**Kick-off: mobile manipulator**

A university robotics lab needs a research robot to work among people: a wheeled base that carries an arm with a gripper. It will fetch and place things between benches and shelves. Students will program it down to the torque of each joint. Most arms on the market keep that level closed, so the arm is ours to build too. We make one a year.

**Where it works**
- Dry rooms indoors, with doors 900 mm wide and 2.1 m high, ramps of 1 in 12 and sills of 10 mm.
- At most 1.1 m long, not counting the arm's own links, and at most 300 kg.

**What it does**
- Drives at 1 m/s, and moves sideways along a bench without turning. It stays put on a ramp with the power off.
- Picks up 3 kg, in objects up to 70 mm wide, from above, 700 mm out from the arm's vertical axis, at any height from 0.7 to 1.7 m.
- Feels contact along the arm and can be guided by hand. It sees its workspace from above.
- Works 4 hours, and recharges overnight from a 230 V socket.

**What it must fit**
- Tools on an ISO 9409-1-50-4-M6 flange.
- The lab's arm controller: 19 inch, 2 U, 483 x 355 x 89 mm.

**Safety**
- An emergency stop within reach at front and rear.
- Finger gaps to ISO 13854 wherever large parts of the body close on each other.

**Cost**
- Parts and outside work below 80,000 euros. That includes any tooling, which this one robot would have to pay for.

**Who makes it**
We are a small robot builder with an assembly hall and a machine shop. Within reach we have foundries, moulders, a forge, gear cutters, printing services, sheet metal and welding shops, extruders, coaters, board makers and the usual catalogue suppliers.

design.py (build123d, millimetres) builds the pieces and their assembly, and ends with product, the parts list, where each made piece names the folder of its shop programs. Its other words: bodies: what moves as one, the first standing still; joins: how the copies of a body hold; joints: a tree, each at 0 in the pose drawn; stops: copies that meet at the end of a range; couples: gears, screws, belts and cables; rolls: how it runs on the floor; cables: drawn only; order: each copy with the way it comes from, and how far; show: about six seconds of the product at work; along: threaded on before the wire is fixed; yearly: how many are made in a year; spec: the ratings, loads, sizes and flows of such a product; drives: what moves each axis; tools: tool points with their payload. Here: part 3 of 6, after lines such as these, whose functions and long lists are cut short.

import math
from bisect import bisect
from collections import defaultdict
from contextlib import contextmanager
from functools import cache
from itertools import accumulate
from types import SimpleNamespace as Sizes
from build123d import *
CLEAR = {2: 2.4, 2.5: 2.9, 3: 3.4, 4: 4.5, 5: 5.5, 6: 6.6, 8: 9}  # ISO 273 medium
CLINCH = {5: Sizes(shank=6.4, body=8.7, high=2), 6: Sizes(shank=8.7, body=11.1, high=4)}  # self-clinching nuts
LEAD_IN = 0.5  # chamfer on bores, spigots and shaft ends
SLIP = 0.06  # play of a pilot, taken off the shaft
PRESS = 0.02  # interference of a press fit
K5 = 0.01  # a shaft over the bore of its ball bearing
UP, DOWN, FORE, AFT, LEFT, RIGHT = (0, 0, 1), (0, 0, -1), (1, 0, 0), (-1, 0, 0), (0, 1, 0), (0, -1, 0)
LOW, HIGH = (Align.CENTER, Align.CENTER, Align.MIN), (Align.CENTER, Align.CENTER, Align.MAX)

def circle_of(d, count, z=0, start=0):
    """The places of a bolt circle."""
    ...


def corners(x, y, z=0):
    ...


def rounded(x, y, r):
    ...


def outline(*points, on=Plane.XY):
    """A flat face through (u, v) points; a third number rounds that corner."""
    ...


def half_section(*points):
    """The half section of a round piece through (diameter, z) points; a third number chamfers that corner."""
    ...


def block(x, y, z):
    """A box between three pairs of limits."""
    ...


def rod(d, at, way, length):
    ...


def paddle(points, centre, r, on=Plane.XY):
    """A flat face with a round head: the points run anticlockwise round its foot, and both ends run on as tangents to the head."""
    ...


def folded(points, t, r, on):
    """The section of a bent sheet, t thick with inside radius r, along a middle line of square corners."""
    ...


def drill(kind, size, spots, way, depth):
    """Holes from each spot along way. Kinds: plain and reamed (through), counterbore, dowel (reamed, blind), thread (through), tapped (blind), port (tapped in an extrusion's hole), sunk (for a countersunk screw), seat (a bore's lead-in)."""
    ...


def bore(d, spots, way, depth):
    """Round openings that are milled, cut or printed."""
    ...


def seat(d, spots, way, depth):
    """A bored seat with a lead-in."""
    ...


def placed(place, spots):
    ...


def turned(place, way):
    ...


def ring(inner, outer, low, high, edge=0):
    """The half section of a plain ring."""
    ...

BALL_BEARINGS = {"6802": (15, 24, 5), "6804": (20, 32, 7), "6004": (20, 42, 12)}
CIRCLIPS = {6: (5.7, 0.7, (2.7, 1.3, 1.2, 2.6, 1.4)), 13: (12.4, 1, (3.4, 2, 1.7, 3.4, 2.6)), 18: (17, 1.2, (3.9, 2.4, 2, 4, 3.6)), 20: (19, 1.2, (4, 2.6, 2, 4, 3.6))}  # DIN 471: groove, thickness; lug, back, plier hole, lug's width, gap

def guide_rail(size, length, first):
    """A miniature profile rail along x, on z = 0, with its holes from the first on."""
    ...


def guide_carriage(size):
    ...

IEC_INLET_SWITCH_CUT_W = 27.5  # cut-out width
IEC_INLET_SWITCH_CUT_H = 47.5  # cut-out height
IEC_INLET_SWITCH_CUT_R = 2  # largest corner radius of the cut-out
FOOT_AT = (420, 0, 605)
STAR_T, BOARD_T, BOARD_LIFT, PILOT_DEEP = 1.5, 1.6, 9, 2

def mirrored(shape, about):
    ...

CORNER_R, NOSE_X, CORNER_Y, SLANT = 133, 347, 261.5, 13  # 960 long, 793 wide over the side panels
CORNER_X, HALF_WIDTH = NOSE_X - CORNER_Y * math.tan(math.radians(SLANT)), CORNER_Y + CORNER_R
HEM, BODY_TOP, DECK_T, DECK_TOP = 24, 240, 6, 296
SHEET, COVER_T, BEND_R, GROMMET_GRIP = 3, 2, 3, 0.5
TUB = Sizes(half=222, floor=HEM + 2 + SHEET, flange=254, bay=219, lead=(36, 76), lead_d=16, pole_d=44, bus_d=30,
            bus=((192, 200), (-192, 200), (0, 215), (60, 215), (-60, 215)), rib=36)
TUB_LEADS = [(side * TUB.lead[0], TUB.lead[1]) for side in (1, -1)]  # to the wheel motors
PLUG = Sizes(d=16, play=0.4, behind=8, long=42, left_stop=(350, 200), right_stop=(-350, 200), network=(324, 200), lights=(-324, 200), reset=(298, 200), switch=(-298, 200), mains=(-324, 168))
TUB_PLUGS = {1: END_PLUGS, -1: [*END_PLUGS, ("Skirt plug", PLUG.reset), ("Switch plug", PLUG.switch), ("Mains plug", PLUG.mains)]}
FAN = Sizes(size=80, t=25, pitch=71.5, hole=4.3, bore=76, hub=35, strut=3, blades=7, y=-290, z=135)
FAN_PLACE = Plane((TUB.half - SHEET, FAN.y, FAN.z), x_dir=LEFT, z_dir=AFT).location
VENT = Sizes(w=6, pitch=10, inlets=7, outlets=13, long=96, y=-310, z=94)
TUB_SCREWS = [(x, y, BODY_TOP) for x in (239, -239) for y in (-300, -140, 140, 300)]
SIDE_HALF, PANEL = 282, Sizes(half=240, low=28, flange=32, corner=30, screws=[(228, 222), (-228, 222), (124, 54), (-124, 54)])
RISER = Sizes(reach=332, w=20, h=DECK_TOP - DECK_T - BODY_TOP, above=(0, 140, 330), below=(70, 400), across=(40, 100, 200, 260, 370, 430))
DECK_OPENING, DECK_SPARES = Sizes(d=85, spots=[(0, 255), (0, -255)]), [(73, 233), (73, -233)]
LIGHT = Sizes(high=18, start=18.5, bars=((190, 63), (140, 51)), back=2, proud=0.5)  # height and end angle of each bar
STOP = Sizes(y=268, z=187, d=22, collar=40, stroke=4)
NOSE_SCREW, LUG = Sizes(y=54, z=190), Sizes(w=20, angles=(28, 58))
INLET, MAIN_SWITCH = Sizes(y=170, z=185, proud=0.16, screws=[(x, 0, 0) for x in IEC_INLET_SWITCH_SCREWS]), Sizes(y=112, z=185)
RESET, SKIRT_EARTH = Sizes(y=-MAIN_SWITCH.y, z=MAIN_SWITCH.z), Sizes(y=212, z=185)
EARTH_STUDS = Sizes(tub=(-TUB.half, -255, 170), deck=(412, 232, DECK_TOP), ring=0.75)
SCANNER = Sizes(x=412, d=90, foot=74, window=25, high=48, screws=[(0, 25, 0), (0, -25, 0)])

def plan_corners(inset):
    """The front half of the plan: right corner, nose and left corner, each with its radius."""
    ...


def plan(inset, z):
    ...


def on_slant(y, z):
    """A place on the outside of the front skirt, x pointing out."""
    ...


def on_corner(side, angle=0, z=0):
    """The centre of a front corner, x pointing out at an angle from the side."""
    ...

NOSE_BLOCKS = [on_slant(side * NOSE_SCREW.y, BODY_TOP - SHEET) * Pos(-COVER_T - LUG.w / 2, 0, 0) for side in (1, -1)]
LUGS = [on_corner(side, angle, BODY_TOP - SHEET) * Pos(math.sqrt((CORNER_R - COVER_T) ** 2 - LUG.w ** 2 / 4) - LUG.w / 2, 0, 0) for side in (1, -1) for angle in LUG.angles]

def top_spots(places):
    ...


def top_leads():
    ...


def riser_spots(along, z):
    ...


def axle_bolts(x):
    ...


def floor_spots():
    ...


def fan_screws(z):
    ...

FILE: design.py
def make_tub():
    x, low, high = TUB.half - SHEET / 2, TUB.floor - SHEET / 2, BODY_TOP - 1.5 * SHEET
    with BuildPart() as tub:
        extrude(folded([(-TUB.flange, high), (-x, high), (-x, low), (x, low), (x, high), (TUB.flange, high)], SHEET, BEND_R, Plane.XZ), HALF_WIDTH - SHEET, both=True)
        with BuildSketch(Plane((0, 0, ROCKER.z), x_dir=DOWN, z_dir=FORE)):  # D-holes keep the pivot pins from turning
            Circle((ROCKER.pin + ROCKER.play) / 2)
            with Locations((ROCKER.flat + ROCKER.play / 2 + ROCKER.pin / 2, 0)):
                Rectangle(ROCKER.pin, ROCKER.pin, mode=Mode.SUBTRACT)
        extrude(amount=TUB.half, both=True, mode=Mode.SUBTRACT)
        bore(TUB.lead_d, [(-TUB.half, y, z) for y, z in TUB_LEADS], FORE, 2 * TUB.half)
        for end, plugs in TUB_PLUGS.items():
            bore(PLUG.d + PLUG.play, [(end * TUB.half, *spot) for _, spot in plugs], (-end, 0, 0), SHEET)
        with BuildSketch(Plane(FAN_PLACE)):  # the air's inlet
            for x in [(k - (VENT.inlets - 1) / 2) * VENT.pitch for k in range(VENT.inlets)]:
                with Locations((x, 0)):
                    SlotOverall(round(2 * math.sqrt(FAN.bore ** 2 / 4 - x ** 2)), VENT.w, rotation=90)
        extrude(amount=-SHEET, mode=Mode.SUBTRACT)
        with BuildSketch(Plane.YZ.offset(-TUB.half)), Locations((VENT.y, VENT.z)), GridLocations(VENT.pitch, 1, VENT.outlets, 1):  # its outlet
            SlotOverall(VENT.long, VENT.w, rotation=90)
        extrude(amount=SHEET, mode=Mode.SUBTRACT)
        drill("thread", 4, placed(FAN_PLACE, fan_screws(-SHEET)), AFT, SHEET)
        drill("plain", CLINCH[5].shank, [EARTH_STUDS.tub], FORE, SHEET)
        drill("plain", CLINCH[6].shank, [(x, y, z - SHEET) for x, y, z in TUB_SCREWS] + corners(*STRAP.screws, TUB.floor), DOWN, SHEET)
        drill("plain", CLINCH[6].shank, axle_bolts(-TUB.half), FORE, SHEET)
        drill("plain", CLINCH[5].shank, floor_spots(), DOWN, SHEET)
        drill("thread", 3, placed(POWER_BOARD.place, corners(*POWER_BOARD.holes)), DOWN, SHEET)
    return tub.part


def make_side_plate():
    with BuildPart() as plate:
        extrude(outline((-SIDE_HALF, HEM), (SIDE_HALF, HEM), (SIDE_HALF, BODY_TOP - COVER_T), (-SIDE_HALF, BODY_TOP - COVER_T), on=Plane.XZ), SHEET, RIGHT)
        extrude(outline((-200, 68, 15), (200, 68, 15), (200, 210, 15), (-200, 210, 15), on=Plane.XZ), SHEET, RIGHT, mode=Mode.SUBTRACT)  # service opening
        drill("plain", CLINCH[5].shank, [(x, 0, z) for x, z in PANEL.screws], RIGHT, SHEET)
    return plate.part


def bay_holes(y):
    poles = [(side * BATTERY.pole[0], y, TUB.floor + BATTERY.pole[1]) for side in (1, -1)]
    return {TUB.pole_d: poles, TUB.bus_d: [(x, y, z) for x, z in TUB.bus]}


def make_bay_wall():
    x, low, high = TUB.half - SHEET, TUB.floor, BODY_TOP - SHEET
    with BuildPart() as wall:
        extrude(outline((4 - x, low), (x - 4, low), (x, low + 4), (x, high), (-x, high), (-x, low + 4), on=Plane.XZ), SHEET, LEFT)
        for d, spots in bay_holes(0).items():
            bore(d, spots, LEFT, SHEET)
    return wall.part


def make_tub_rib():
    """Stands behind each leg of an axle bridge, and takes its moment to the tub's floor and flange."""
    x, low, high = TUB.half - SHEET, TUB.floor, BODY_TOP - 3 * SHEET
    with BuildPart() as rib:
        extrude(outline((x - TUB.rib, low), (x - 5, low), (x, low + 5), (x, high), (x - TUB.rib / 2, high, 5), (x - TUB.rib, BRIDGE.low + 20, 20), on=Plane.XZ), SHEET, LEFT)
    return rib.part


def make_tub_plug():
    """An M12 panel socket with its plug in it; z = 0 is the wall's outside."""
    p = PLUG
    with BuildPart() as plug:
        revolve(half_section((0, -p.behind), (p.d, -p.behind, LEAD_IN), (p.d, 0), (19, 0), (19, 3, LEAD_IN), (12, 3), (12, 5), (15, 5), (15, 16), (13, 16), (13, 32), (8, p.long), (0, p.long)), Axis.Z)
    return plug.part


def make_fan():
    """Its inlet lies on z = 0; its corners are solid, for screws right through."""
    f = FAN
    with BuildPart() as frame:
        extrude(outline(*rounded(f.size / 2, f.size / 2, 4)), f.t, UP)
        bore(f.bore, [(0, 0, 0)], UP, f.t)
        with BuildSketch(Plane.XY.offset(f.t - f.strut)):
            Circle(f.hub / 2)
            Rectangle(f.size, 4)
            Rectangle(4, f.size)
        extrude(amount=f.strut)
        add(rod(8, (0, 0, f.t - f.strut), DOWN, 12))  # the bearing's tube
        bore(f.hole, fan_screws(0), UP, f.t)
    return frame.part


def make_fan_rotor():
    f, high = FAN, FAN.t - FAN.strut - 0.1
    with BuildPart() as rotor:
        revolve(half_section((0, 2), (f.hub, 2, 1), (f.hub, high), (8.06, high), (8.06, high - 12), (0, high - 12)), Axis.Z)
        add([Rot(0, 0, 360 * k / f.blades) * Pos(0, 0, high / 2 + 1) * Rot(55, 0, 0) * block((f.hub / 2 - 2.5, f.bore / 2 - 1.5), (-7, 7), (-0.6, 0.6)) for k in range(f.blades)])  # flat blades
    return rotor.part


def make_grommet(d, long=SHEET):
    with BuildPart() as bush:
        revolve(half_section((d - 3, -long, 0.3), (d + GROMMET_GRIP, -long, LEAD_IN), (d + GROMMET_GRIP, 0), (d + 3, 0), (d + 3, 1.5, LEAD_IN), (d - 3, 1.5, LEAD_IN)), Axis.Z)
    return bush.part


def make_top_plate():
    with BuildPart() as plate:
        extrude(plan(SHEET + 0.3, BODY_TOP), SHEET, DOWN)
        bore(CLEAR[6], TUB_SCREWS + riser_spots(RISER.below, 0) + top_spots(NOSE_BLOCKS + LUGS), DOWN, SHEET)
        bore(DECK_OPENING.d, [(*spot, BODY_TOP) for spot in DECK_OPENING.spots], DOWN, SHEET)
        bore(TUB.lead_d, top_leads(), DOWN, SHEET)
        bore(CLEAR[4], top_spots([Pos(SCANNER.x, 0, 0) * Pos(*spot) for spot in SCANNER.screws]), DOWN, SHEET)
    return plate.part


def make_riser():
    with BuildPart() as bar:
        add(block((-RISER.w / 2, RISER.reach * math.sqrt(2) - RISER.w / 2 - 0.5), (-RISER.w / 2, RISER.w / 2), (0, RISER.h)))
        drill("tapped", 6, [(s, 0, RISER.h) for s in RISER.above], DOWN, 16)
        drill("tapped", 6, [(s, 0, 0) for s in RISER.below], UP, 15)
        drill("plain", CLEAR[6], [(s, -RISER.w / 2, RISER.h / 2) for s in RISER.across], LEFT, RISER.w)
    return bar.part


def make_deck():
    under = DECK_TOP - DECK_T
    with BuildPart() as deck:
        extrude(plan(0, DECK_TOP), DECK_T, DOWN)
        bore(DECK_OPENING.d, [(*spot, DECK_TOP) for spot in DECK_OPENING.spots], DOWN, DECK_T)
        bore(13, [(*spot, DECK_TOP) for spot in DECK_SPARES], DOWN, DECK_T)
        bore(LIFT.lead_d, [(*LIFT.lead, DECK_TOP)], DOWN, DECK_T)
        bore(CLEAR[POST_THREAD], [(x, y, under) for x, y in POSTS], UP, DECK_T)
        bore(CLEAR[5], [(*STUB.at, under)], UP, DECK_T)
        drill("sunk", 6, riser_spots(RISER.above, DECK_TOP - BODY_TOP), DOWN, DECK_T)
        drill("plain", CLINCH[6].shank, [(LIFT.x + x, y, DECK_TOP) for x, y, _ in LIFT.bolts], DOWN, DECK_T)
        drill("thread", 5, [EARTH_STUDS.deck] + [spot for unit in DECK_UNITS.values() for spot in placed(unit.places[0], ear_spots(unit, 0))], DOWN, DECK_T)
    return deck.part


def light_bars(inner, outer, gap):
    """The two bars of the front left corner, between two radii."""
    half, bars = LIGHT.high / 2 - gap, []
    for z, end in LIGHT.bars:
        start, end = LIGHT.start + 2 * gap, end - 2 * gap
        bar = on_corner(1, end, z) * Solid.revolve(ring(2 * inner, 2 * outer, -half, half), end - start, Axis.Z)
        hoop = on_corner(1, 180, z) * Solid.revolve(ring(2 * inner, 2 * outer, -2 * half, 2 * half), 360, Axis.Z)
        bars.append(bar + [on_corner(1, angle, z) * rod(2 * half, (0, 0, 0), FORE, outer + 1) & hoop for angle in (start, end)])
    return bars


def make_skirt():
    line = [p[:2] for p in plan_corners(COVER_T / 2)]
    with BuildPart() as skirt:
        extrude(folded([(SIDE_HALF + 1, line[0][1]), *line, (SIDE_HALF + 1, line[-1][1])], COVER_T, CORNER_R - COVER_T, Plane.XY.offset(HEM)), BODY_TOP - HEM, UP)
        slots = light_bars(CORNER_R - 5, CORNER_R + 2, 0)
        add(slots + [slot.mirror(Plane.XZ) for slot in slots], mode=Mode.SUBTRACT)
        for side in (1, -1):
            for d, place in ((STOP.d + 0.4, on_slant(side * STOP.y, STOP.z)), (CLEAR[5], on_slant(side * NOSE_SCREW.y, NOSE_SCREW.z))):
                bore(d, [place.position], turned(place, AFT), COVER_T)
    return skirt.part


def on_skirt(fitting):
    """z out of the skirt, y up it."""
    return on_slant(fitting.y, fitting.z) * Rot(0, 90, 0) * Rot(0, 0, 90)


def make_rear_skirt():
    inlet = on_skirt(INLET)
    with BuildPart() as skirt:
        add(make_skirt())
        extrude(inlet * outline(*rounded(IEC_INLET_SWITCH_CUT_W / 2, IEC_INLET_SWITCH_CUT_H / 2, IEC_INLET_SWITCH_CUT_R)), COVER_T, turned(inlet, DOWN), mode=Mode.SUBTRACT)
        bore(CLEAR[3], placed(inlet, INLET.screws), turned(inlet, DOWN), COVER_T)
        for d, fitting in ((STOP.d + 0.4, MAIN_SWITCH), (STOP.d + 0.4, RESET), (CLEAR[5], SKIRT_EARTH)):
            bore(d, [on_skirt(fitting).position], turned(on_skirt(fitting), DOWN), COVER_T)
    return skirt.part


def make_panel_switch():
    with BuildPart() as switch:
        revolve(half_section((0, -32), (STOP.d - 1, -32, 1), (STOP.d - 1, -14), (STOP.d, -14), (STOP.d, 0), (25, 0), (25, 2, LEAD_IN), (16.2, 2), (16.2, -8), (0, -8)), Axis.Z)
    return switch.part


def make_panel_button():
    with BuildPart() as button:
        revolve(half_section((0, STOP.stroke - 8), (16, STOP.stroke - 8), (16, 4, LEAD_IN), (0, 4)), Axis.Z)
    return button.part


BOOT = Sizes(rim=-10, floor=-42, wall=3, tail=12, nip=1.3, earths=4)  # nip: under the cut-out on each side, a stretch of 5 %


def make_inlet_boot():
    """Is stretched over the inlet's body, covers its tabs and grips its lead."""
    b, x, y = BOOT, IEC_INLET_SWITCH_CUT_W / 2 - BOOT.nip, IEC_INLET_SWITCH_CUT_H / 2 - BOOT.nip
    with BuildPart() as boot:
        extrude(outline(*rounded(x + b.wall, y + b.wall, 1.2 + b.wall), on=Plane.XY.offset(b.rim)), b.rim - b.floor + b.wall, DOWN)
        add(rod(10, (0, 0, b.floor), DOWN, b.tail))
        extrude(outline(*rounded(x, y, 1.2), on=Plane.XY.offset(b.rim)), b.rim - b.floor, DOWN, mode=Mode.SUBTRACT)
        bore(6, [(0, 0, b.floor)], DOWN, b.tail)
        bore(3, [(x - 1, side * b.earths, b.floor + 6) for side in (1, -1)], FORE, b.wall + 2)  # the earth leads of skirt and tub
    return boot.part


def make_earth_terminal():
    with BuildPart() as terminal:
        extrude(paddle([(7, -2), (7, 2)], (0, 0), 4), EARTH_STUDS.ring, UP)
        add(rod(4.3, (6, 0, 2.15), FORE, 11))
        bore(5.3, [(0, 0, 0)], UP, EARTH_STUDS.ring)
    return terminal.part


def make_skirt_lug():
    with BuildPart() as lug:
        Box(LUG.w, LUG.w, LUG.w, align=HIGH)
        drill("thread", 6, [(0, 0, 0)], DOWN, LUG.w)
    return lug.part


def make_nose_block():
    drop = BODY_TOP - SHEET - NOSE_SCREW.z
    with BuildPart() as post:
        Box(LUG.w, LUG.w, drop + 10, align=HIGH)
        drill("tapped", 6, [(0, 0, 0)], DOWN, 15)
        drill("thread", 5, [(LUG.w / 2, 0, -drop)], AFT, LUG.w)
    return post.part


def make_side_panel():
    """The left one; y = 0 is its inside."""
    p, top = PANEL, BODY_TOP + COVER_T / 2
    with BuildPart() as panel:
        extrude(folded([(COVER_T / 2, p.low), (COVER_T / 2, top), (COVER_T - p.flange, top)], COVER_T, COVER_T, Plane.YZ), p.half, both=True)
        fillet(panel.edges().filter_by(Axis.Y).group_by(Axis.Z)[0], p.corner)
        fillet(panel.edges().filter_by(Axis.Z).group_by(Axis.Y)[0], 8)
        bore(CLEAR[5], [(x, 0, z) for x, z in p.screws], LEFT, COVER_T)
    return panel.part


@cache
def make_left_lens():
    inner, (high, end), (low, _) = CORNER_R - COVER_T, *LIGHT.bars
    with BuildPart() as lens:
        add(on_corner(1, end + 7) * Solid.revolve(ring(2 * (inner - LIGHT.back), 2 * inner, low - 14, high + 14), end - LIGHT.start + 14, Axis.Z))
        add(light_bars(inner - 1, CORNER_R + LIGHT.proud, 0.25))
    return lens.part


def make_right_lens():
    return mirrored(make_left_lens(), Plane.XZ)


LED_SWEEP = 30


def make_led_strip():
    r = CORNER_R - COVER_T - LIGHT.back
    with BuildPart() as strip:
        revolve(ring(2 * r - 4, 2 * r, -5, 5), Axis.Z, revolution_arc=LED_SWEEP)
    return strip.part


def make_stop_switch():
    with BuildPart() as switch:
        revolve(half_section((0, -40), (STOP.d - 1, -40, 1), (STOP.d - 1, -14), (STOP.d, -14), (STOP.d, 0), (STOP.collar, 0), (STOP.collar, 2), (28, 8), (14.2, 8), (14.2, -4), (0, -4)), Axis.Z)
    return switch.part


def make_stop_button():
    with BuildPart() as button:
        revolve(outline((0, 0), (7, 0), (7, 12), (14.5, 12, 1), (14.5, 23, 6), (0, 24), on=Plane.XZ), Axis.Z)
    return button.part


def make_stop_nut():
    with BuildPart() as nut:
        revolve(ring(STOP.d, 30, 0, 6, LEAD_IN), Axis.Z)
    return nut.part


def make_scanner():
    s = SCANNER
    with BuildPart() as scanner:
        revolve(half_section((0, 0), (s.foot, 0), (s.d - 5, s.window), (s.d, s.window, 1), (s.d, s.high, 2), (0, s.high)), Axis.Z)
        bore(4, s.screws, UP, 9)
    return scanner.part


# ================================================================ BASE: axles and mecanum wheels
WHEEL = Sizes(x=319, y=275.5, r=76, half=39.5, hub=50, pilot=20, pcd=32, bend=6)  # z = 0 in its middle plane, +z outward
# Each arm of a wheel plate bears the whole wheel load once a turn, so its root has no sharp corner: a round relief on the tab's side, a fillet at its heel
WHEEL_ARM = Sizes(back=-8, strip=2, front=15, relief=10, heel_r=10)
ROLLER = Sizes(count=8, r=61, d=30, end_d=19.2, long=76, pin=6, tab=14, tab_wide=19, play=0.5)
THRUST = Sizes(od=12, t=4.5, gap=0.05, recess=12.4)  # a thrust ball bearing F6-12M in each end of a roller passes its traction to the tab
THRUST_Z = ROLLER.long / 2 + ROLLER.play - THRUST.gap - THRUST.t
ROCKER = Sizes(z=124, pin=20, flat=8, play=0.3, swing=5, x=(TUB.half + 2.5, 374.5), low=40, top=150, half=207, end_t=6, tube=32, bush=24)
BRIDGE = Sizes(x=380, half=80, low=160, top=228, pad=(80, 20), pad_x=300, rubber=3, plate=164)
HOUSING = Sizes(face=ROCKER.half + ROCKER.end_t + 8 - WHEEL.y, flange=90, flange_t=8, od=62, long=81, pcd=76, motor_pcd=52, span=26)
AXLE = Sizes(flange=42, flange_t=10, stub=14, end=-112, coupling=32)
PARALLEL_KEY = Sizes(w=5, long=12, sunk=3, z=AXLE.end + 7.5)  # DIN 6885 A 5 x 5 x 12
PACKING = Sizes(bolts=(130, 185), size=(80, 24), hole=7)  # the rear beam is set level in these holes, and clamped to the tub
GEARMOTOR = Sizes(face=HOUSING.face - HOUSING.long, d=60, long=137, shaft_end=-115)


def roller_place(k, hand):
    return Rot(0, 0, 360 * k / ROLLER.count) * Pos(ROLLER.r, 0, 0) * Rot(-45 * hand, 0, 0)


def wheel_bolts(z):
    return circle_of(WHEEL.pcd, 4, z, 180 / ROLLER.count)


def wheel_plate(hand):
    """The outer plate; the inner one is the same, turned over. Its tabs take the rollers' screws by the head and by the nut in turn."""
    r, mid = ROLLER, WHEEL.half - SHEET / 2
    inside = r.long / 2 + r.play
    hole = (inside + SHEET / 2) / math.sqrt(2)
    a, rim, turns = WHEEL_ARM, r.r + r.tab / 2, [Rot(0, 0, hand * 360 * k / r.count) for k in range(r.count)]
    root = rim - r.tab_wide - a.relief
    edge = [(root * math.sqrt(2) + a.back, a.back, a.heel_r), (r.r, a.back, 0), (rim, a.strip, 0), (rim, a.front, 0), (root, a.front, 0)]
    with BuildPart() as arm:
        extrude(folded([(a.strip * hand, mid), ((2 * hole - mid) * hand, mid), (hole * hand, hole)], SHEET, WHEEL.bend, Plane.YZ.offset(rim)), r.tab_wide, AFT)
        add(roller_place(0, hand) * rod(r.tab, (0, 0, inside), UP, SHEET))
    with BuildPart() as plate:
        extrude(outline(*[(*turned(turn, (x, y * hand, 0))[:2], radius) for turn in turns for x, y, radius in edge], on=Plane.XY.offset(WHEEL.half)), SHEET, DOWN)
        bore(a.relief, [turned(turn, (root + a.relief / 2, a.front * hand, WHEEL.half)) for turn in turns], DOWN, SHEET)
        add([turn * arm.part for turn in turns])
        add([roller_place(k, hand) * rod(r.pin + 0.2 - k % 2, (0, 0, inside), UP, SHEET) for k in range(r.count)], mode=Mode.SUBTRACT)
        bore(WHEEL.pilot + 0.2, [(0, 0, WHEEL.half)], DOWN, SHEET)
        bore(CLEAR[5], wheel_bolts(WHEEL.half), DOWN, SHEET)
    return plate.part


def make_left_hand_wheel_plate():
    return wheel_plate(-1)


def make_right_hand_wheel_plate():
    return wheel_plate(1)


def make_roller():
    r = ROLLER
    with BuildPart() as roller:
        with BuildSketch(Plane.XZ):
            with BuildLine():
                ThreePointArc((r.end_d / 2, -r.long / 2), (r.d / 2, 0), (r.end_d / 2, r.long / 2))
                Polyline((r.end_d / 2, r.long / 2), (r.pin / 2 + 0.03, r.long / 2), (r.pin / 2 + 0.03, -r.long / 2), (r.end_d / 2, -r.long / 2))
            make_face()
        revolve(axis=Axis.Z)
        for side in (1, -1):
            bore(THRUST.recess, [(0, 0, side * THRUST_Z)], (0, 0, side), THRUST.t)
    return roller.part


def make_roller_thrust_bearing():
    """Its two washers and its ring of balls are drawn as one."""
    with BuildPart() as bearing:
        revolve(ring(ROLLER.pin, THRUST.od, 0, THRUST.t), Axis.Z)
    return bearing.part


ROLLER_GRIP = ROLLER.long + 2 * ROLLER.play + SHEET

def make_roller_screw():  # ISO 7379
    with BuildPart() as screw:
        revolve(half_section((0, -ROLLER_GRIP - 9.5), (5, -ROLLER_GRIP - 9.5, 0.5), (5, -ROLLER_GRIP), (ROLLER.pin, -ROLLER_GRIP), (ROLLER.pin, 0), (10, 0), (10, 4.5, 0.5), (0, 4.5)), Axis.Z)
        with BuildSketch(Plane.XY.offset(4.5)):
            RegularPolygon(1.5, 6, major_radius=False)
        extrude(amount=-2.5, mode=Mode.SUBTRACT)
    return screw.part


def make_wheel_hub():
    w, face = WHEEL, WHEEL.half - SHEET
    with BuildPart() as hub:
        revolve(half_section((w.pilot, -face, LEAD_IN), (w.hub, -face, LEAD_IN), (w.hub, face, LEAD_IN), (w.pilot, face), (w.pilot, w.half - 0.5, LEAD_IN), (16, w.half - 0.5), (16, 17 - face), (w.pilot, 17 - face)), Axis.Z)
        drill("plain", CLEAR[5], wheel_bolts(face), DOWN, 2 * face)
    return hub.part


def turned_axle():
    a, (d, _, width), (groove, clip, _) = AXLE, BALL_BEARINGS["6004"], CIRCLIPS[20]
    back, ring_z = -WHEEL.half - a.flange_t, HOUSING.face - HOUSING.span - width
    with BuildPart() as axle:
        revolve(half_section((0, 18 - WHEEL.half), (WHEEL.pilot - SLIP, 18 - WHEEL.half, LEAD_IN), (WHEEL.pilot - SLIP, -WHEEL.half), (a.flange, -WHEEL.half, LEAD_IN), (a.flange, back, LEAD_IN), (d + 5, back),
                             (d + 5, HOUSING.face), (d + K5, HOUSING.face), (d + K5, ring_z), (groove, ring_z), (groove, ring_z - clip - 0.1), (d + K5, ring_z - clip - 0.1), (d + K5, ring_z - 4, LEAD_IN), (a.stub, ring_z - 4),
                             (a.stub, a.end, LEAD_IN), (0, a.end)), Axis.Z)
    return axle.part


def key_solid(z):
    k = PARALLEL_KEY
    with BuildPart() as key:
        with BuildSketch(Plane((AXLE.stub / 2 - k.sunk, 0, z), x_dir=UP, z_dir=FORE)):
            SlotOverall(k.long, k.w)
        extrude(amount=k.w)
    return key.part


def make_parallel_key():
    return key_solid(PARALLEL_KEY.z)


def make_axle():
    with BuildPart() as axle:
        add(turned_axle())
        add(make_parallel_key(), mode=Mode.SUBTRACT)
        drill("thread", 5, wheel_bolts(-WHEEL.half), DOWN, AXLE.flange_t)
    return axle.part


def make_axle_housing():
    h, (_, seat, width) = HOUSING, BALL_BEARINGS["6004"]
    with BuildPart() as housing:
        revolve(half_section((seat, h.face, LEAD_IN), (h.flange, h.face, LEAD_IN), (h.flange, h.face - h.flange_t), (h.od, h.face - h.flange_t), (h.od, GEARMOTOR.face, LEAD_IN), (seat, GEARMOTOR.face, LEAD_IN),
                             (seat, h.face - h.span), (seat - 5, h.face - h.span), (seat - 5, h.face - width), (seat, h.face - width)), Axis.Z)
        drill("plain", CLEAR[6], circle_of(h.pcd, 4, h.face, 45), DOWN, h.flange_t)
        drill("plain", CLEAR[5], circle_of(h.motor_pcd, 4, h.face, 45), DOWN, h.long)
        drill("plain", 24, [(h.od / 2, 0, AXLE.end - 2)], AFT, 16)  # for the coupling's clamp screws
    return housing.part


def clamp_coupling(outer, long, bores):
    """A jaw coupling with a clamp hub at each end."""
    with BuildPart() as coupling:
        revolve(half_section((bores[0], 0), (outer, 0, LEAD_IN), (outer, long / 3), (outer - 3, long / 3), (outer - 3, 2 * long / 3), (outer, 2 * long / 3), (outer, long, LEAD_IN), (bores[1], long),
                             (bores[1], long / 2), (bores[0], long / 2)), Axis.Z)
    return coupling.part


def make_axle_coupling():
    half = PARALLEL_KEY.w / 2 + 0.02
    with BuildPart() as coupling:
        revolve(ring(AXLE.stub, AXLE.coupling, 0, AXLE.coupling, LEAD_IN), Axis.Z)
        add(block((0, AXLE.stub / 2 + 2.3), (-half, half), (0, AXLE.coupling)), mode=Mode.SUBTRACT)  # keyway
    return coupling.part


def make_gearmotor():
    g, pilot = GEARMOTOR, BALL_BEARINGS["6004"][1] - SLIP
    with BuildPart() as motor:
        revolve(half_section((0, g.face - 20), (AXLE.stub + 0.06, g.face - 20), (AXLE.stub + 0.06, g.face + 3), (pilot, g.face + 3, LEAD_IN), (pilot, g.face), (g.d, g.face), (g.d, g.face - 45), (g.d - 3, g.face - 45),
                             (g.d - 3, g.face - 98), (g.d, g.face - 98), (g.d, g.face - 122), (g.d - 10, g.face - 122), (g.d - 10, g.face - g.long, 2), (0, g.face - g.long)), Axis.Z)
        bore(5, circle_of(HOUSING.motor_pcd, 4, g.face, 45), DOWN, 11)
    return motor.part


def make_gearmotor_shaft():
    with BuildPart() as shaft:
        revolve(half_section((0, GEARMOTOR.face - 20), (AXLE.stub, GEARMOTOR.face - 20), (AXLE.stub, GEARMOTOR.shaft_end, LEAD_IN), (0, GEARMOTOR.shaft_end)), Axis.Z)
        add(key_solid(GEARMOTOR.shaft_end - 7.5))
    return shaft.part


def make_axle_beam():
    r, (near, far), top = ROCKER, (ROCKER.x[0] + SHEET / 2, ROCKER.x[1] - SHEET / 2), ROCKER.top - SHEET / 2
    with BuildPart() as beam:
        extrude(folded([(near, r.low), (near, top), (far, top), (far, r.low)], SHEET, BEND_R, Plane.XZ), r.half, both=True)
        bore(r.tube + 0.2, [(r.x[0], 0, r.z)], FORE, r.x[1] - r.x[0])
        bore(TUB.bus_d, [(r.x[0], side * TUB.lead[0], TUB.lead[1]) for side in (1, -1)], FORE, SHEET)
        bore(PACKING.hole, axle_bolts(r.x[0]), FORE, SHEET)
    return beam.part


def make_beam_end():
    r, low = ROCKER, WHEEL.r - HOUSING.flange / 2
    with BuildPart() as plate:
        extrude(outline((r.x[0], r.low, 6), (WHEEL.x - 40, low), (r.x[1], low, 12), (r.x[1], r.top, 6), (r.x[0], r.top, 6), on=Plane.XZ), r.end_t, LEFT)
        bore(HOUSING.od + 0.3, [(WHEEL.x, 0, WHEEL.r)], LEFT, r.end_t)
        drill("thread", 6, [(WHEEL.x + x, 0, WHEEL.r + z) for x, z, _ in circle_of(HOUSING.pcd, 4, 0, 45)], LEFT, r.end_t)
    return plate.part


def make_pivot_tube():
    r, long = ROCKER, ROCKER.x[1] - ROCKER.x[0]
    with BuildPart() as tube:
        revolve(half_section((r.bush - 2, 0, 1.5), (r.tube, 0, LEAD_IN), (r.tube, long, LEAD_IN), (r.bush - 2, long, 1.5)), Axis.Z)
        drill("reamed", r.bush, [(0, 0, 0)], UP, long)
    return tube.part


def make_pivot_bush():
    with BuildPart() as bush:
        revolve(half_section((ROCKER.pin, -14), (ROCKER.bush + 2 * PRESS, -14, 0.3), (ROCKER.bush + 2 * PRESS, 0), (28, 0), (28, 2), (ROCKER.pin, 2, 0.3)), Axis.Z)
    return bush.part


PIN_GRIP = BRIDGE.x - TUB.half + SHEET + 0.6  # with play for the welded stack


def turned_pivot_pin():
    d, (groove, clip, _) = ROCKER.pin - SLIP, CIRCLIPS[20]
    with BuildPart() as pin:
        revolve(half_section((0, 4), (26, 4, LEAD_IN), (26, 0), (d, 0), (d, -PIN_GRIP), (groove, -PIN_GRIP), (groove, -PIN_GRIP - clip - 0.1), (d, -PIN_GRIP - clip - 0.1), (d, -PIN_GRIP - 5, 1), (0, -PIN_GRIP - 5)), Axis.Z)
    return pin.part


def make_pivot_pin():
    with BuildPart() as pin:
        add(turned_pivot_pin())
        add(block((ROCKER.flat, ROCKER.pin), (-ROCKER.pin, ROCKER.pin), (-PIN_GRIP - 6, SHEET + 1 - PIN_GRIP)), mode=Mode.SUBTRACT)
    return pin.part


def make_axle_bridge():
    """Carries the outer end of the pivot pin; its lower edges end the rocker's swing."""
    b, x, y = BRIDGE, BRIDGE.x - SHEET / 2, BRIDGE.half - SHEET / 2
    with BuildPart() as bridge:
        extrude(folded([(TUB.half, -y), (x, -y), (x, y), (TUB.half, y)], SHEET, BEND_R, Plane.XY.offset(b.low)), b.top - b.low, UP)
        extrude(paddle([(55, b.low), (-55, b.low)], (0, ROCKER.z), 24, Plane.YZ.offset(b.x)), SHEET, AFT)
        bore(ROCKER.pin + ROCKER.play, [(b.x, 0, ROCKER.z)], AFT, SHEET)
    return bridge.part


def make_bridge_plate():
    """Closes the front bridge just above the rocker, and takes the pin's side load to the tub in shear. The rear beam is bolted to the tub, and needs none."""
    x, y = BRIDGE.x - SHEET, BRIDGE.half - SHEET
    with BuildPart() as plate:
        extrude(outline((TUB.half, -y), (x, -y, 2 * BEND_R), (x, y, 2 * BEND_R), (TUB.half, y), on=Plane.XY.offset(BRIDGE.plate)), SHEET, UP)
    return plate.part


def make_rocker_buffer():
    with BuildPart() as pad:
        Box(*BRIDGE.pad, BRIDGE.rubber, align=LOW)
    return pad.part


def make_axle_packing():
    with BuildPart() as strip:
        with BuildSketch():
            RectangleRounded(*PACKING.size, 3)
            with GridLocations(PACKING.bolts[1] - PACKING.bolts[0], 1, 2, 1):
                Circle(PACKING.hole / 2, mode=Mode.SUBTRACT)
        extrude(amount=ROCKER.x[0] - TUB.half)
    return strip.part


# ================================================================ BASE: batteries and electrics
BATTERY = Sizes(size=(330, 215, 171), pole=(140, 145), recess=25)  # lying on its side, poles outward
STRAP = Sizes(half=50, foot=202, screws=(188, 30), pad=6, squeezed=4, top_pads=80)  # foam on top of and all round the batteries
EAR, EAR_T = 14, 3
POWER_BOARD = Sizes(size=(120, 80), holes=(55, 35), place=Pos(120, -275, TUB.floor), lift=9,
                    plugs={"battery": (50, 0), "computer": (-50, 13), "relay": (-50, -15), "front": (14, 30), "rear": (-14, 30)})


def unit(size, *spots, z=TUB.floor, turn=0, ear_y=0, sockets=""):
    return Sizes(size=size, ear_y=ear_y, places=[Pos(x, y, z) * Rot(0, 0, turn) for x, y in spots], sockets=[row.split() for row in sockets.split("/")])


def racked(size, *xs, sockets):
    """In the row behind the left side panel."""
    return unit(size, *[(x, 315) for x in xs], turn=90, sockets=sockets)


# Sockets are named along each unit, row by row. Chargers, main fuse, contactor and power board stand behind the right side panel.
BAY_UNITS = {"Wheel driver": racked((90, 40, 120), 193, 150, -193, -150, sockets="motor power signal"), "Lift driver": racked((90, 40, 120), 64, 107, sockets="motor limits power signal"),
             "Fuse box": racked((110, 54, 40), 13, sockets="minus 5 4 1 0 / plus charger board 3 2"), "Stop relay": racked((90, 40, 100), -38, sockets="coil arm box drivers / supply reset rear front"),
             "Base computer": racked((115, 64, 130), -94, sockets="deck CAN front / supply inertial rear"), "Inertial unit": unit((36, 30, 16), (-195, 135), turn=90, sockets="data"),
             "Charger": unit((180, 50, 100), (-108, -352), sockets="mains onward fan minus plus"), "Pack charger": unit((180, 50, 100), (-108, -280), sockets="mains output"),
             "Contactor": unit((56, 44, 70), (55, -355), sockets="coil out in"), "Main fuse": unit((70, 40, 32), (160, -355), sockets="bus charger board battery")}


def socket_spots(unit):
    """The middle of each socket on a unit's top, and their size."""
    (long, wide, high), rows = unit.size, unit.sockets
    pitch = ((long - 8) / len(rows[0]), (wide - 8) / len(rows))
    return {name: ((k - (len(row) - 1) / 2) * pitch[0], (n - (len(rows) - 1) / 2) * pitch[1], high) for n, row in enumerate(rows) for k, name in enumerate(row)}, [min(p - 2, 20) for p in pitch]


def ear_spots(unit, z=EAR_T):
    return [(side * (unit.size[0] + EAR) / 2, unit.ear_y, z) for side in (1, -1)]


def cased(unit, edge=3):
    """A bought unit on z = 0, with a fixing ear at each end."""
    long, wide, high = unit.size
    with BuildPart() as case:
        Box(long, wide, high, align=LOW)
        fillet(case.edges().filter_by(Axis.Z) + case.edges().group_by(Axis.Z)[-1], edge)
        with BuildSketch(), Locations((0, unit.ear_y)):
            RectangleRounded(long + 2 * EAR, min(wide - 2 * edge - 2, 40), 3)
        extrude(amount=EAR_T)
        bore(CLEAR[5], ear_spots(unit), DOWN, EAR_T)
    return case.part


def make_bay_unit(name):
    spots, (long, wide) = socket_spots(BAY_UNITS[name])
    with BuildPart() as case:
        add(cased(BAY_UNITS[name]))
        with Locations(*spots.values()):
            Box(long, wide, 8, align=LOW)  # keyed sockets
            with Locations((0, 0, 2)):
                Box(long - 3, wide - 3, 6, align=LOW, mode=Mode.SUBTRACT)
    return case.part


def make_battery():
    (long, wide, high), (x, z) = BATTERY.size, BATTERY.pole
    with BuildPart() as battery:
        Box(long, wide, high, align=LOW)
        fillet(battery.edges().filter_by(Axis.Y), 6)
        for side in (1, -1):
            add(block((side * (2 * x - long / 2), side * long), (wide / 2 - BATTERY.recess, wide), (2 * z - high, high)), mode=Mode.SUBTRACT)
            add(rod(16, (side * x, wide / 2 - BATTERY.recess, z), LEFT, 10))
    return battery.part


def make_battery_strap():
    x, top = BATTERY.size[0] / 2 + STRAP.squeezed + SHEET / 2, BATTERY.size[2] + STRAP.squeezed + SHEET / 2
    with BuildPart() as strap:
        extrude(folded([(-STRAP.foot, SHEET / 2), (-x, SHEET / 2), (-x, top), (x, top), (x, SHEET / 2), (STRAP.foot, SHEET / 2)], SHEET, BEND_R, Plane.XZ), STRAP.half, both=True)
        bore(CLEAR[6], corners(*STRAP.screws), UP, SHEET)
    return strap.part


def make_battery_pad():
    with BuildPart() as pad:
        Box(2 * STRAP.half, 2 * STRAP.half, STRAP.pad, align=HIGH)
    return pad.part


def make_power_board():
    with BuildPart() as board:
        with BuildSketch():
            Rectangle(*POWER_BOARD.size)
            with Locations(*corners(*POWER_BOARD.holes)):
                Circle(1.6, mode=Mode.SUBTRACT)
        extrude(amount=BOARD_T)
    return board.part


# ================================================================ LIFT: a telescopic column, x and y from its centre
LIFT = Sizes(x=138, foot=200, foot_t=12, bolts=corners(89, 75), top=1000, top_t=15, groove=8, stroke=400, lead=(112, 0), lead_d=16)
LIFT_FLOOR, TUBE_WALL, TUBE_R, PORT, WIPER_T = DECK_TOP + LIFT.foot_t, 4, 4, 6, 4
FINGER_GAP = 25  # ISO 13854: left between the column and all that comes down on it or passes it
TUBE_TOP = LIFT.top - FINGER_GAP - WIPER_T - 4  # under the wipers and the heads of their screws
# Three stock rectangular tubes, with a tapped lug welded into each corner at their ends.
OUTER = Sizes(x=80, y=80, low=LIFT_FLOOR, high=TUBE_TOP, groove=-20, groove_size=(4, 1))
MIDDLE = Sizes(x=70, y=60, low=LIFT_FLOOR + 17, high=TUBE_TOP, plate=10)
INNER = Sizes(x=60, y=40, low=LIFT_FLOOR + 27, high=LIFT.top)
TUBE_LUG = Sizes(w=12, long=20)
MINI_12 = Sizes(rail_w=12, rail_h=8, pitch=25, sink=4.5, gap=3, high=13, wide=27, long=45.4, along=20, across=20, deep=3.5)
# Each rail lies in a milled seat and is screwed at every hole
LIFT_RAIL = Sizes(long=630, rise=2, seat=0.5, screws=range(15, 630, MINI_12.pitch), carriages=(425, 605))
# A gib lies between a rail's two carriages and the raw wall of the next tube. The tubes are measured before they are milled: the gib is faced on its carriage side,
# so that its relief stays whole, to between 3 and 4.5; where the gap would leave less, the rail's seat goes up to 0.5 deeper. The screws' spots are sunk until gib and wall
# make the same grip, so each M3 x 10 enters 3 into its 3.5 of thread. The wall's holes are wide, so that the carriages line up on their rail before they are screwed tight
GIB = Sizes(t=OUTER.y - TUBE_WALL - MIDDLE.y - MINI_12.high + LIFT_RAIL.seat, w=28, long=224, hole=4, spot=7, grip=7, relief=(5, 2))
GIB.spot_deep = GIB.t + TUBE_WALL - GIB.grip
# One drive, z from the plate that it stands on; the lower stage's stands on the foot, the upper stage's hangs from the top plate
DRIVE = Sizes(x=26, pillar=(23.5, 17.5), pillar_d=8, motor_d=50, motor_pcd=28, motor_pilot=20, shaft=8, bell=125, bell_w=(56, 49), bell_floor=6, support=180, support_d=36, support_pcd=44, support_t=10)
BALL_SCREW = Sizes(d=16, lead=5, journal=12, stub=10, start=DRIVE.support + DRIVE.support_t, buffer=8, nut_d=28, nut_long=50, flange=48, flange_t=10, pcd=38)
NUT_AT = BALL_SCREW.start + 1 + BALL_SCREW.buffer
SCREW_END = NUT_AT + BALL_SCREW.nut_long + LIFT.stroke + BALL_SCREW.buffer
YOKE = Sizes(z=NUT_AT + BALL_SCREW.flange_t, t=12, w=44, post_y=30, post_d=8, screw=4)
POST_LONG = {"Short post": LIFT_FLOOR + YOKE.z - MIDDLE.low, "Long post": LIFT.top - YOKE.z - YOKE.t - MIDDLE.low}
STAGES = (Pos(-DRIVE.x, 0, LIFT_FLOOR), Pos(DRIVE.x, 0, LIFT.top) * Rot(0, 180, 0))
# Each stage has a switch for both ends of its own stroke, which trips 6 mm before the buffer. They lie between the tubes on the left, and look sideways at a target that passes them:
# those in the outer tube at a tab on the stage plate, those on the inner tube at two flags in the middle tube
LIMIT = Sizes(x=42, size=8, ends=(-5, 35), screws=(10, 30), gap=2, early=6, inner_z=INNER.low + 10, target_w=12, flag=24, flag_screws=(-6, 6), access=7, lead=52)
LIMIT.reach = LIMIT.size + LIMIT.gap
LOWER_LIMITS = [Plane((LIMIT.x, OUTER.y - TUBE_WALL, z), x_dir=way, z_dir=RIGHT).location
                for z, way in ((MIDDLE.low - MIDDLE.plate + LIMIT.early, UP), (MIDDLE.low + LIFT.stroke - LIMIT.early, DOWN))]
UPPER_LIMITS = [Plane((side * LIMIT.x, INNER.y, LIMIT.inner_z), x_dir=UP, z_dir=LEFT).location for side in (1, -1)]
FLAGS = [Plane((side * LIMIT.x, MIDDLE.y - TUBE_WALL, LIMIT.inner_z + end + side * (LIMIT.early - LIMIT.flag / 2)), x_dir=UP, z_dir=RIGHT).location for side, end in ((1, 0), (-1, LIFT.stroke))]


def wall_spots(places, stations, depth=TUBE_WALL):
    """Behind each switch or flag, on the far side of the wall that carries it."""
    return [spot for place in places for spot in placed(place, [(x, 0, -depth) for x in stations])]


def port_spots(tube, z):
    inset = TUBE_WALL + TUBE_LUG.w / 2
    return corners(tube.x - inset, tube.y - inset, z)


def make_tube_lug():
    with BuildPart() as lug:
        Box(TUBE_LUG.w, TUBE_LUG.w, TUBE_LUG.long, align=LOW)
        drill("thread", PORT, [(0, 0, TUBE_LUG.long)], DOWN, TUBE_LUG.long)
    return lug.part


def rail_place(tube, side):
    """x up the rail, z away from the tube."""
    return Plane((0, side * (tube.y - LIFT_RAIL.seat), tube.low + LIFT_RAIL.rise + LIFT_RAIL.long / 2), x_dir=UP, z_dir=(0, side, 0)).location


def along_rail(stations, z=0):
    return [(s - LIFT_RAIL.long / 2, 0, z) for s in stations]


GIB_PLACE = Pos(*along_rail([sum(LIFT_RAIL.carriages) / 2], MINI_12.high)[0])


def gib_holes(z):
    half = (LIFT_RAIL.carriages[1] - LIFT_RAIL.carriages[0]) / 2
    return [(s + x, y, z) for s in (half, -half) for x, y, _ in corners(MINI_12.along / 2, MINI_12.across / 2)]


def carriage_screws(tube, side, sunk=0):
    """Where the carriages on this tube's rail are screwed to the next tube out."""
    return placed(rail_place(tube, side) * GIB_PLACE, gib_holes(GIB.t + TUBE_WALL - sunk))


def make_carriage_gib():
    wide, deep = GIB.relief
    with BuildPart() as gib:
        extrude(outline(*rounded(GIB.long / 2, GIB.w / 2, 3)), GIB.t, UP)
        add(block((-GIB.long, GIB.long), (-wide / 2, wide / 2), (GIB.t - deep, GIB.t)), mode=Mode.SUBTRACT)  # clears the tips of the rail screws
        drill("plain", CLEAR[3], gib_holes(GIB.t), DOWN, GIB.t)
    return gib.part


def stock_tube(tube):
    with BuildPart() as stock:
        with BuildSketch(Plane.XY.offset(tube.low)):
            RectangleRounded(2 * tube.x, 2 * tube.y, TUBE_R)
            Rectangle(2 * (tube.x - TUBE_WALL), 2 * (tube.y - TUBE_WALL), mode=Mode.SUBTRACT)
        extrude(amount=tube.high - tube.low)
    return stock.part


def column_tube(tube, within):
    middle, wide, deep = (tube.groove, *tube.groove_size) if tube is OUTER else (0, MINI_12.rail_w + SLIP, LIFT_RAIL.seat)
    with BuildPart() as column:
        add(stock_tube(tube))
        for side in (1, -1):
            inward = (0, -side, 0)
            add(block((middle - wide / 2, middle + wide / 2), (side * (tube.y - deep), side * tube.y), (tube.low, tube.high)), mode=Mode.SUBTRACT)
            if within:
                drill("plain", GIB.hole, carriage_screws(within, side), inward, TUBE_WALL)
                drill("counterbore", GIB.spot, carriage_screws(within, side), inward, GIB.spot_deep)
            if tube is not OUTER:
                drill("thread", 3, placed(rail_place(tube, side), along_rail(LIFT_RAIL.screws)), inward, TUBE_WALL - deep)
    return column.part


def make_outer_tube():
    with BuildPart() as column:
        add(column_tube(OUTER, MIDDLE))
        drill("sunk", 3, wall_spots(LOWER_LIMITS, LIMIT.screws), RIGHT, TUBE_WALL)
    return column.part


def make_middle_tube():
    with BuildPart() as column:
        add(column_tube(MIDDLE, INNER))
        drill("sunk", 3, wall_spots(FLAGS, LIMIT.flag_screws), RIGHT, TUBE_WALL)
    return column.part


def make_inner_tube():
    with BuildPart() as column:
        add(column_tube(INNER, None))
        drill("plain", CLEAR[3], wall_spots(UPPER_LIMITS, LIMIT.screws, 0), RIGHT, TUBE_WALL)
        drill("plain", LIFT.lead_d, wall_spots(UPPER_LIMITS, [LIMIT.lead], 0), RIGHT, TUBE_WALL)
        drill("plain", LIMIT.access, wall_spots(UPPER_LIMITS, LIMIT.screws, 2 * INNER.y), LEFT, TUBE_WALL)  # the switches' screws and their driver go in here
    return column.part


def wiper(tube, within):
    with BuildPart() as frame:
        extrude(outline(*rounded(tube.x, tube.y, TUBE_R)), WIPER_T, UP)
        extrude(outline(*rounded(within.x + 1, within.y + 1, TUBE_R + 1)), WIPER_T, UP, mode=Mode.SUBTRACT)
        Box(MINI_12.rail_w + 1, 2 * (within.y + MINI_12.rail_h), WIPER_T, align=LOW, mode=Mode.SUBTRACT)
        if within is MIDDLE:
            Box(GIB.w, 2 * (within.y + 2), WIPER_T, align=LOW, mode=Mode.SUBTRACT)  # the heads of the carriage screws pass here
        bore(CLEAR[PORT], port_spots(tube, 0), UP, WIPER_T)
    return frame.part


def make_outer_wiper():
    return wiper(OUTER, MIDDLE)


def make_middle_wiper():
    return wiper(MIDDLE, INNER)


def make_lift_rail():
    return guide_rail(MINI_12, LIFT_RAIL.long, LIFT_RAIL.screws[0])


def make_lift_carriage():
    return guide_carriage(MINI_12)


def pillar_spots(z):
    return corners(*DRIVE.pillar, z)


def make_lift_foot():
    with BuildPart() as plate:
        extrude(outline(*rounded(LIFT.foot / 2, LIFT.foot / 2, 10), on=Plane.XY.offset(DECK_TOP)), LIFT.foot_t, UP)
        bore(LIFT.lead_d, [(LIFT.lead[0] - LIFT.x, LIFT.lead[1], DECK_TOP)], UP, LIFT.foot_t)
        drill("plain", CLEAR[6], [(x, y, DECK_TOP) for x, y, _ in LIFT.bolts], UP, LIFT.foot_t)
        drill("sunk", PORT, port_spots(OUTER, DECK_TOP), UP, LIFT.foot_t)
        drill("sunk", 5, placed(STAGES[0], pillar_spots(-LIFT.foot_t)), UP, LIFT.foot_t)
    return plate.part


def make_lift_cable_bush():  # lines the hole through foot and deck
    return make_grommet(LIFT.lead_d, LIFT.foot_t + DECK_T)


def post_spots(z):
    return corners(DRIVE.x, YOKE.post_y, z)


def make_stage_plate():
    low, window = MIDDLE.low - MIDDLE.plate, [w / 2 + 1.2 for w in DRIVE.bell_w]
    with BuildPart() as plate:
        extrude(outline(*rounded(MIDDLE.x, MIDDLE.y, TUBE_R), on=Plane.XY.offset(low)), MIDDLE.plate, UP)
        extrude(Pos(LIMIT.x, MIDDLE.y, low) * outline(*rounded(LIMIT.target_w / 2, OUTER.y - TUBE_WALL - LIMIT.reach - MIDDLE.y, 1)), MIDDLE.plate, UP)  # the lower switches' target
        extrude(Pos(-DRIVE.x, 0, low) * outline(*rounded(*window, 3)), MIDDLE.plate, UP, mode=Mode.SUBTRACT)
        drill("sunk", PORT, port_spots(MIDDLE, low), UP, MIDDLE.plate)
        drill("plain", CLEAR[YOKE.screw], post_spots(low), UP, MIDDLE.plate)
    return plate.part


def make_drive_pillar():
    d = DRIVE.pillar_d
    with BuildPart() as pillar:
        revolve(half_section((0, 0), (d, 0, 0.3), (d, DRIVE.bell, 0.3), (3.8, DRIVE.bell), (3.8, DRIVE.bell + 2), (5, DRIVE.bell + 2), (5, DRIVE.bell + 10, 0.6), (0, DRIVE.bell + 10)), Axis.Z)
        drill("tapped", 5, [(0, 0, 0)], UP, 12)
    return pillar.part


def make_motor_bell():
    d = DRIVE
    with BuildPart() as bell:
        extrude(outline(*rounded(d.bell_w[0] / 2, d.bell_w[1] / 2, 3), on=Plane.XY.offset(d.bell)), d.support - d.bell, UP)
        seat(d.support_d + SLIP, [(0, 0, d.support)], DOWN, d.support - d.bell - d.bell_floor)
        seat(d.motor_pilot + SLIP, [(0, 0, d.bell)], UP, d.bell_floor)
        drill("plain", CLEAR[3], circle_of(d.motor_pcd, 4, d.bell), UP, d.bell_floor)
        drill("tapped", 5, pillar_spots(d.bell), UP, 12)
        drill("tapped", 4, circle_of(d.support_pcd, 4, d.support, 45), DOWN, 12)
        drill("plain", 20, [(0, -d.bell_w[1] / 2, d.bell + 21)], LEFT, 14)  # for the coupling's clamp screws
    return bell.part


def make_lift_motor():
    d = DRIVE
    with BuildPart() as motor:
        revolve(half_section((0, 20), (d.motor_d - 6, 20, 2), (d.motor_d - 6, 50), (d.motor_d, 50, 1), (d.motor_d, d.bell, 1), (d.motor_pilot, d.bell), (d.motor_pilot, d.bell + 2), (d.shaft + 0.06, d.bell + 2),
                             (d.shaft + 0.06, d.bell - 20), (0, d.bell - 20)), Axis.Z)
        bore(3, circle_of(d.motor_pcd, 4, d.bell), DOWN, 8)
    return motor.part


def make_lift_motor_shaft():
    with BuildPart() as shaft:
        revolve(half_section((0, DRIVE.bell - 20), (DRIVE.shaft, DRIVE.bell - 20), (DRIVE.shaft, DRIVE.bell + 19, 0.3), (0, DRIVE.bell + 19)), Axis.Z)
    return shaft.part


def make_lift_coupling():
    return clamp_coupling(20, 22, (DRIVE.shaft, BALL_SCREW.stub))


SUPPORT_LOW = DRIVE.support - 16


def make_screw_support():  # FK12
    d = DRIVE
    with BuildPart() as support:
        revolve(half_section((22.2, SUPPORT_LOW), (d.support_d, SUPPORT_LOW, LEAD_IN), (d.support_d, d.support), (54, d.support), (54, BALL_SCREW.start), (22.2, BALL_SCREW.start), (22.2, d.support + 3),
                             (26.2, d.support + 3), (26.2, SUPPORT_LOW + 4), (22.2, SUPPORT_LOW + 4)), Axis.Z)
        Box(44, 44, 1000, mode=Mode.INTERSECT)
        bore(CLEAR[4], circle_of(d.support_pcd, 4, d.support, 45), UP, d.support_t)
        bore(8, circle_of(d.support_pcd, 4, BALL_SCREW.start, 45), DOWN, 4)
    return support.part


def make_screw_support_rings():
    with BuildPart() as rings:
        revolve(half_section((BALL_SCREW.journal, SUPPORT_LOW), (22, SUPPORT_LOW), (22, SUPPORT_LOW + 4.03), (26.14, SUPPORT_LOW + 4.03), (26.14, DRIVE.support + 2.97), (22, DRIVE.support + 2.97),
                             (22, BALL_SCREW.start + 1), (BALL_SCREW.journal, BALL_SCREW.start + 1)), Axis.Z)
    return rings.part


def make_lock_nut():
    with BuildPart() as nut:
        with BuildSketch(Plane.XY.offset(SUPPORT_LOW)):
            RectangleRounded(19, 19, 5)
            Circle(BALL_SCREW.journal / 2, mode=Mode.SUBTRACT)
        extrude(amount=-6)
    return nut.part


def make_ball_screw():
    b = BALL_SCREW
    with BuildPart() as screw:
        revolve(half_section((0, DRIVE.bell + 21), (b.stub, DRIVE.bell + 21, 0.3), (b.stub, SUPPORT_LOW - 7), (b.journal, SUPPORT_LOW - 7), (b.journal, b.start + 1), (b.d, b.start + 1), (b.d, SCREW_END), (0, SCREW_END)), Axis.Z)
        bore(6, [(0, 0, SCREW_END)], DOWN, 14)
    return screw.part


def make_ball_nut():  # DIN 69051 form B
    b = BALL_SCREW
    with BuildPart() as nut:
        revolve(half_section((b.d + 0.06, NUT_AT), (b.flange, NUT_AT), (b.flange, YOKE.z), (b.nut_d, YOKE.z), (b.nut_d, NUT_AT + b.nut_long, 1), (b.d + 0.06, NUT_AT + b.nut_long)), Axis.Z)
        Box(40, 100, 1000, mode=Mode.INTERSECT)
        bore(CLEAR[5], circle_of(b.pcd, 4, NUT_AT, 45) + circle_of(b.pcd, 2, NUT_AT, 90), UP, b.flange_t)
    return nut.part


def make_screw_buffer():
    with BuildPart() as buffer:
        revolve(ring(BALL_SCREW.d - 0.4, 22, 0, BALL_SCREW.buffer), Axis.Z)
    return buffer.part


def make_end_washer():
    with BuildPart() as washer:
        revolve(ring(CLEAR[6], 22, 0, 2), Axis.Z)
    return washer.part


def make_nut_yoke():
    y = YOKE
    with BuildPart() as yoke:
        half = [(y.w / 2, 18, 8), (8, y.post_y + y.post_d / 2, 5), (-8, y.post_y + y.post_d / 2, 5), (-y.w / 2, 18, 8)]
        extrude(outline(*half, *[(-u, -v, r) for u, v, r in half], on=Plane.XY.offset(y.z)), y.t, UP)
        seat(BALL_SCREW.nut_d + SLIP, [(0, 0, y.z)], UP, y.t)
        drill("thread", 5, circle_of(BALL_SCREW.pcd, 4, y.z + y.t, 45), DOWN, y.t)
        drill("plain", CLEAR[y.screw], [(0, side * y.post_y, y.z + y.t) for side in (1, -1)], DOWN, y.t)
    return yoke.part


def yoke_post(long):
    with BuildPart() as post:
        Cylinder(YOKE.post_d / 2, long, align=LOW)
        drill("tapped", YOKE.screw, [(0, 0, 0)], UP, 12)
        drill("tapped", YOKE.screw, [(0, 0, long)], DOWN, 12)
    return post.part


def make_short_post():
    return yoke_post(POST_LONG["Short post"])


def make_long_post():
    return yoke_post(POST_LONG["Long post"])


def make_limit_sensor():
    """Senses along z, over its origin; its lead leaves along x."""
    with BuildPart() as sensor:
        add(block(LIMIT.ends, (-LIMIT.size / 2, LIMIT.size / 2), (0, LIMIT.size)))
        bore(3, [(x, 0, 0) for x in LIMIT.screws], UP, LIMIT.size)
    return sensor.part


FLAG_T = MIDDLE.y - TUBE_WALL - INNER.y - LIMIT.reach


def make_limit_flag():
    with BuildPart() as flag:
        Box(LIMIT.flag, LIMIT.target_w, FLAG_T, align=LOW)
        drill("thread", 3, [(x, 0, FLAG_T) for x in LIMIT.flag_screws], DOWN, FLAG_T)
    return flag.part


# ---- the carriage that hangs from the column's top plate, x from the base's centre
TRUSS_CLEAR = LIFT.x + OUTER.x + FINGER_GAP
TRUSS = Sizes(half=OUTER.y + FINGER_GAP, t=10, back=72, front=258, knee=835, nose=502, heel=222, floor=FOOT_AT[2], floor_t=12, wall=(TRUSS_CLEAR, TRUSS_CLEAR + 10), wall_low=760)
CARRIAGE_TOP = LIFT.top + LIFT.top_t
TOP_SCREWS, WALL_SCREWS, FLOOR_SCREWS = (90, 165, 240), (790, 960), (261, 372, 483)
MAST = Sizes(x=145, w=40, plate=110, plate_t=10, top=1780, bolts=corners(44, 47), bracket=(35, 55, 28), bracket_t=5, foot_hole=24, wall_hole=42)
CAMERA = Sizes(size=(26, 124, 29), tilt=25, screws=45)
CAMERA_PLACE = Pos(MAST.w / 2, 0, 26) * Rot(0, CAMERA.tilt, 0)


def edge_screws(spots):
    for side in (1, -1):
        drill("tapped", 6, [(x, side * TRUSS.half, z) for x, z in spots], (0, -side, 0), 17)


def truss_screws():
    return ([(x, LIFT.top + LIFT.top_t / 2) for x in TOP_SCREWS], [(sum(TRUSS.wall) / 2, z) for z in WALL_SCREWS], [(x, TRUSS.floor - TRUSS.floor_t / 2) for x in FLOOR_SCREWS])


def make_lift_top():
    centre = Pos(LIFT.x, 0, 0)
    with BuildPart() as plate:
        add(block((TRUSS.back - 2, TRUSS.front), (-TRUSS.half, TRUSS.half), (LIFT.top, CARRIAGE_TOP)))
        drill("sunk", PORT, placed(centre, port_spots(INNER, CARRIAGE_TOP)), DOWN, LIFT.top_t)
        drill("sunk", 5, placed(centre * STAGES[1], pillar_spots(-LIFT.top_t)), DOWN, LIFT.top_t)
        extrude(outline((0, -5), (LIFT.x + DRIVE.x + 10, -5, 4.5), (LIFT.x + DRIVE.x + 10, 5, 4.5), (0, 5), on=Plane.XY.offset(LIFT.top)), LIFT.groove, UP, mode=Mode.SUBTRACT)  # the upper motor's cable
        drill("thread", 6, [(MAST.x + x, y, CARRIAGE_TOP) for x, y, _ in MAST.bolts], DOWN, LIFT.top_t)
        edge_screws(truss_screws()[0])
    return plate.part


def make_truss():
    t, low = TRUSS, TRUSS.floor - TRUSS.floor_t - 2
    with BuildPart() as plate:
        extrude(outline((t.back, CARRIAGE_TOP + 3, 3), (t.back, 995, 10), (t.heel, low + 20, 10), (t.heel, low, 3), (t.nose, low, 3), (t.nose, low + 36, 10), (t.front, t.knee, 20), (t.front, CARRIAGE_TOP + 3, 3), on=Plane.XZ), t.t, LEFT)
        windows = [((116, 991), (224, 991), (224, 888)), ((140, 925), (224, 835), (224, 700)), ((260, 795), (260, 626), (458, 626))]
        extrude([outline(*[(*p, 5) for p in window], on=Plane.XZ) for window in windows], t.t, LEFT, mode=Mode.SUBTRACT)
        drill("plain", CLEAR[6], [(x, 0, z) for spots in truss_screws() for x, z in spots], LEFT, t.t)
    return plate.part


def make_carriage_wall():
    with BuildPart() as plate:
        add(block(TRUSS.wall, (-TRUSS.half, TRUSS.half), (TRUSS.wall_low, LIFT.top)))
        edge_screws(truss_screws()[1])
    return plate.part
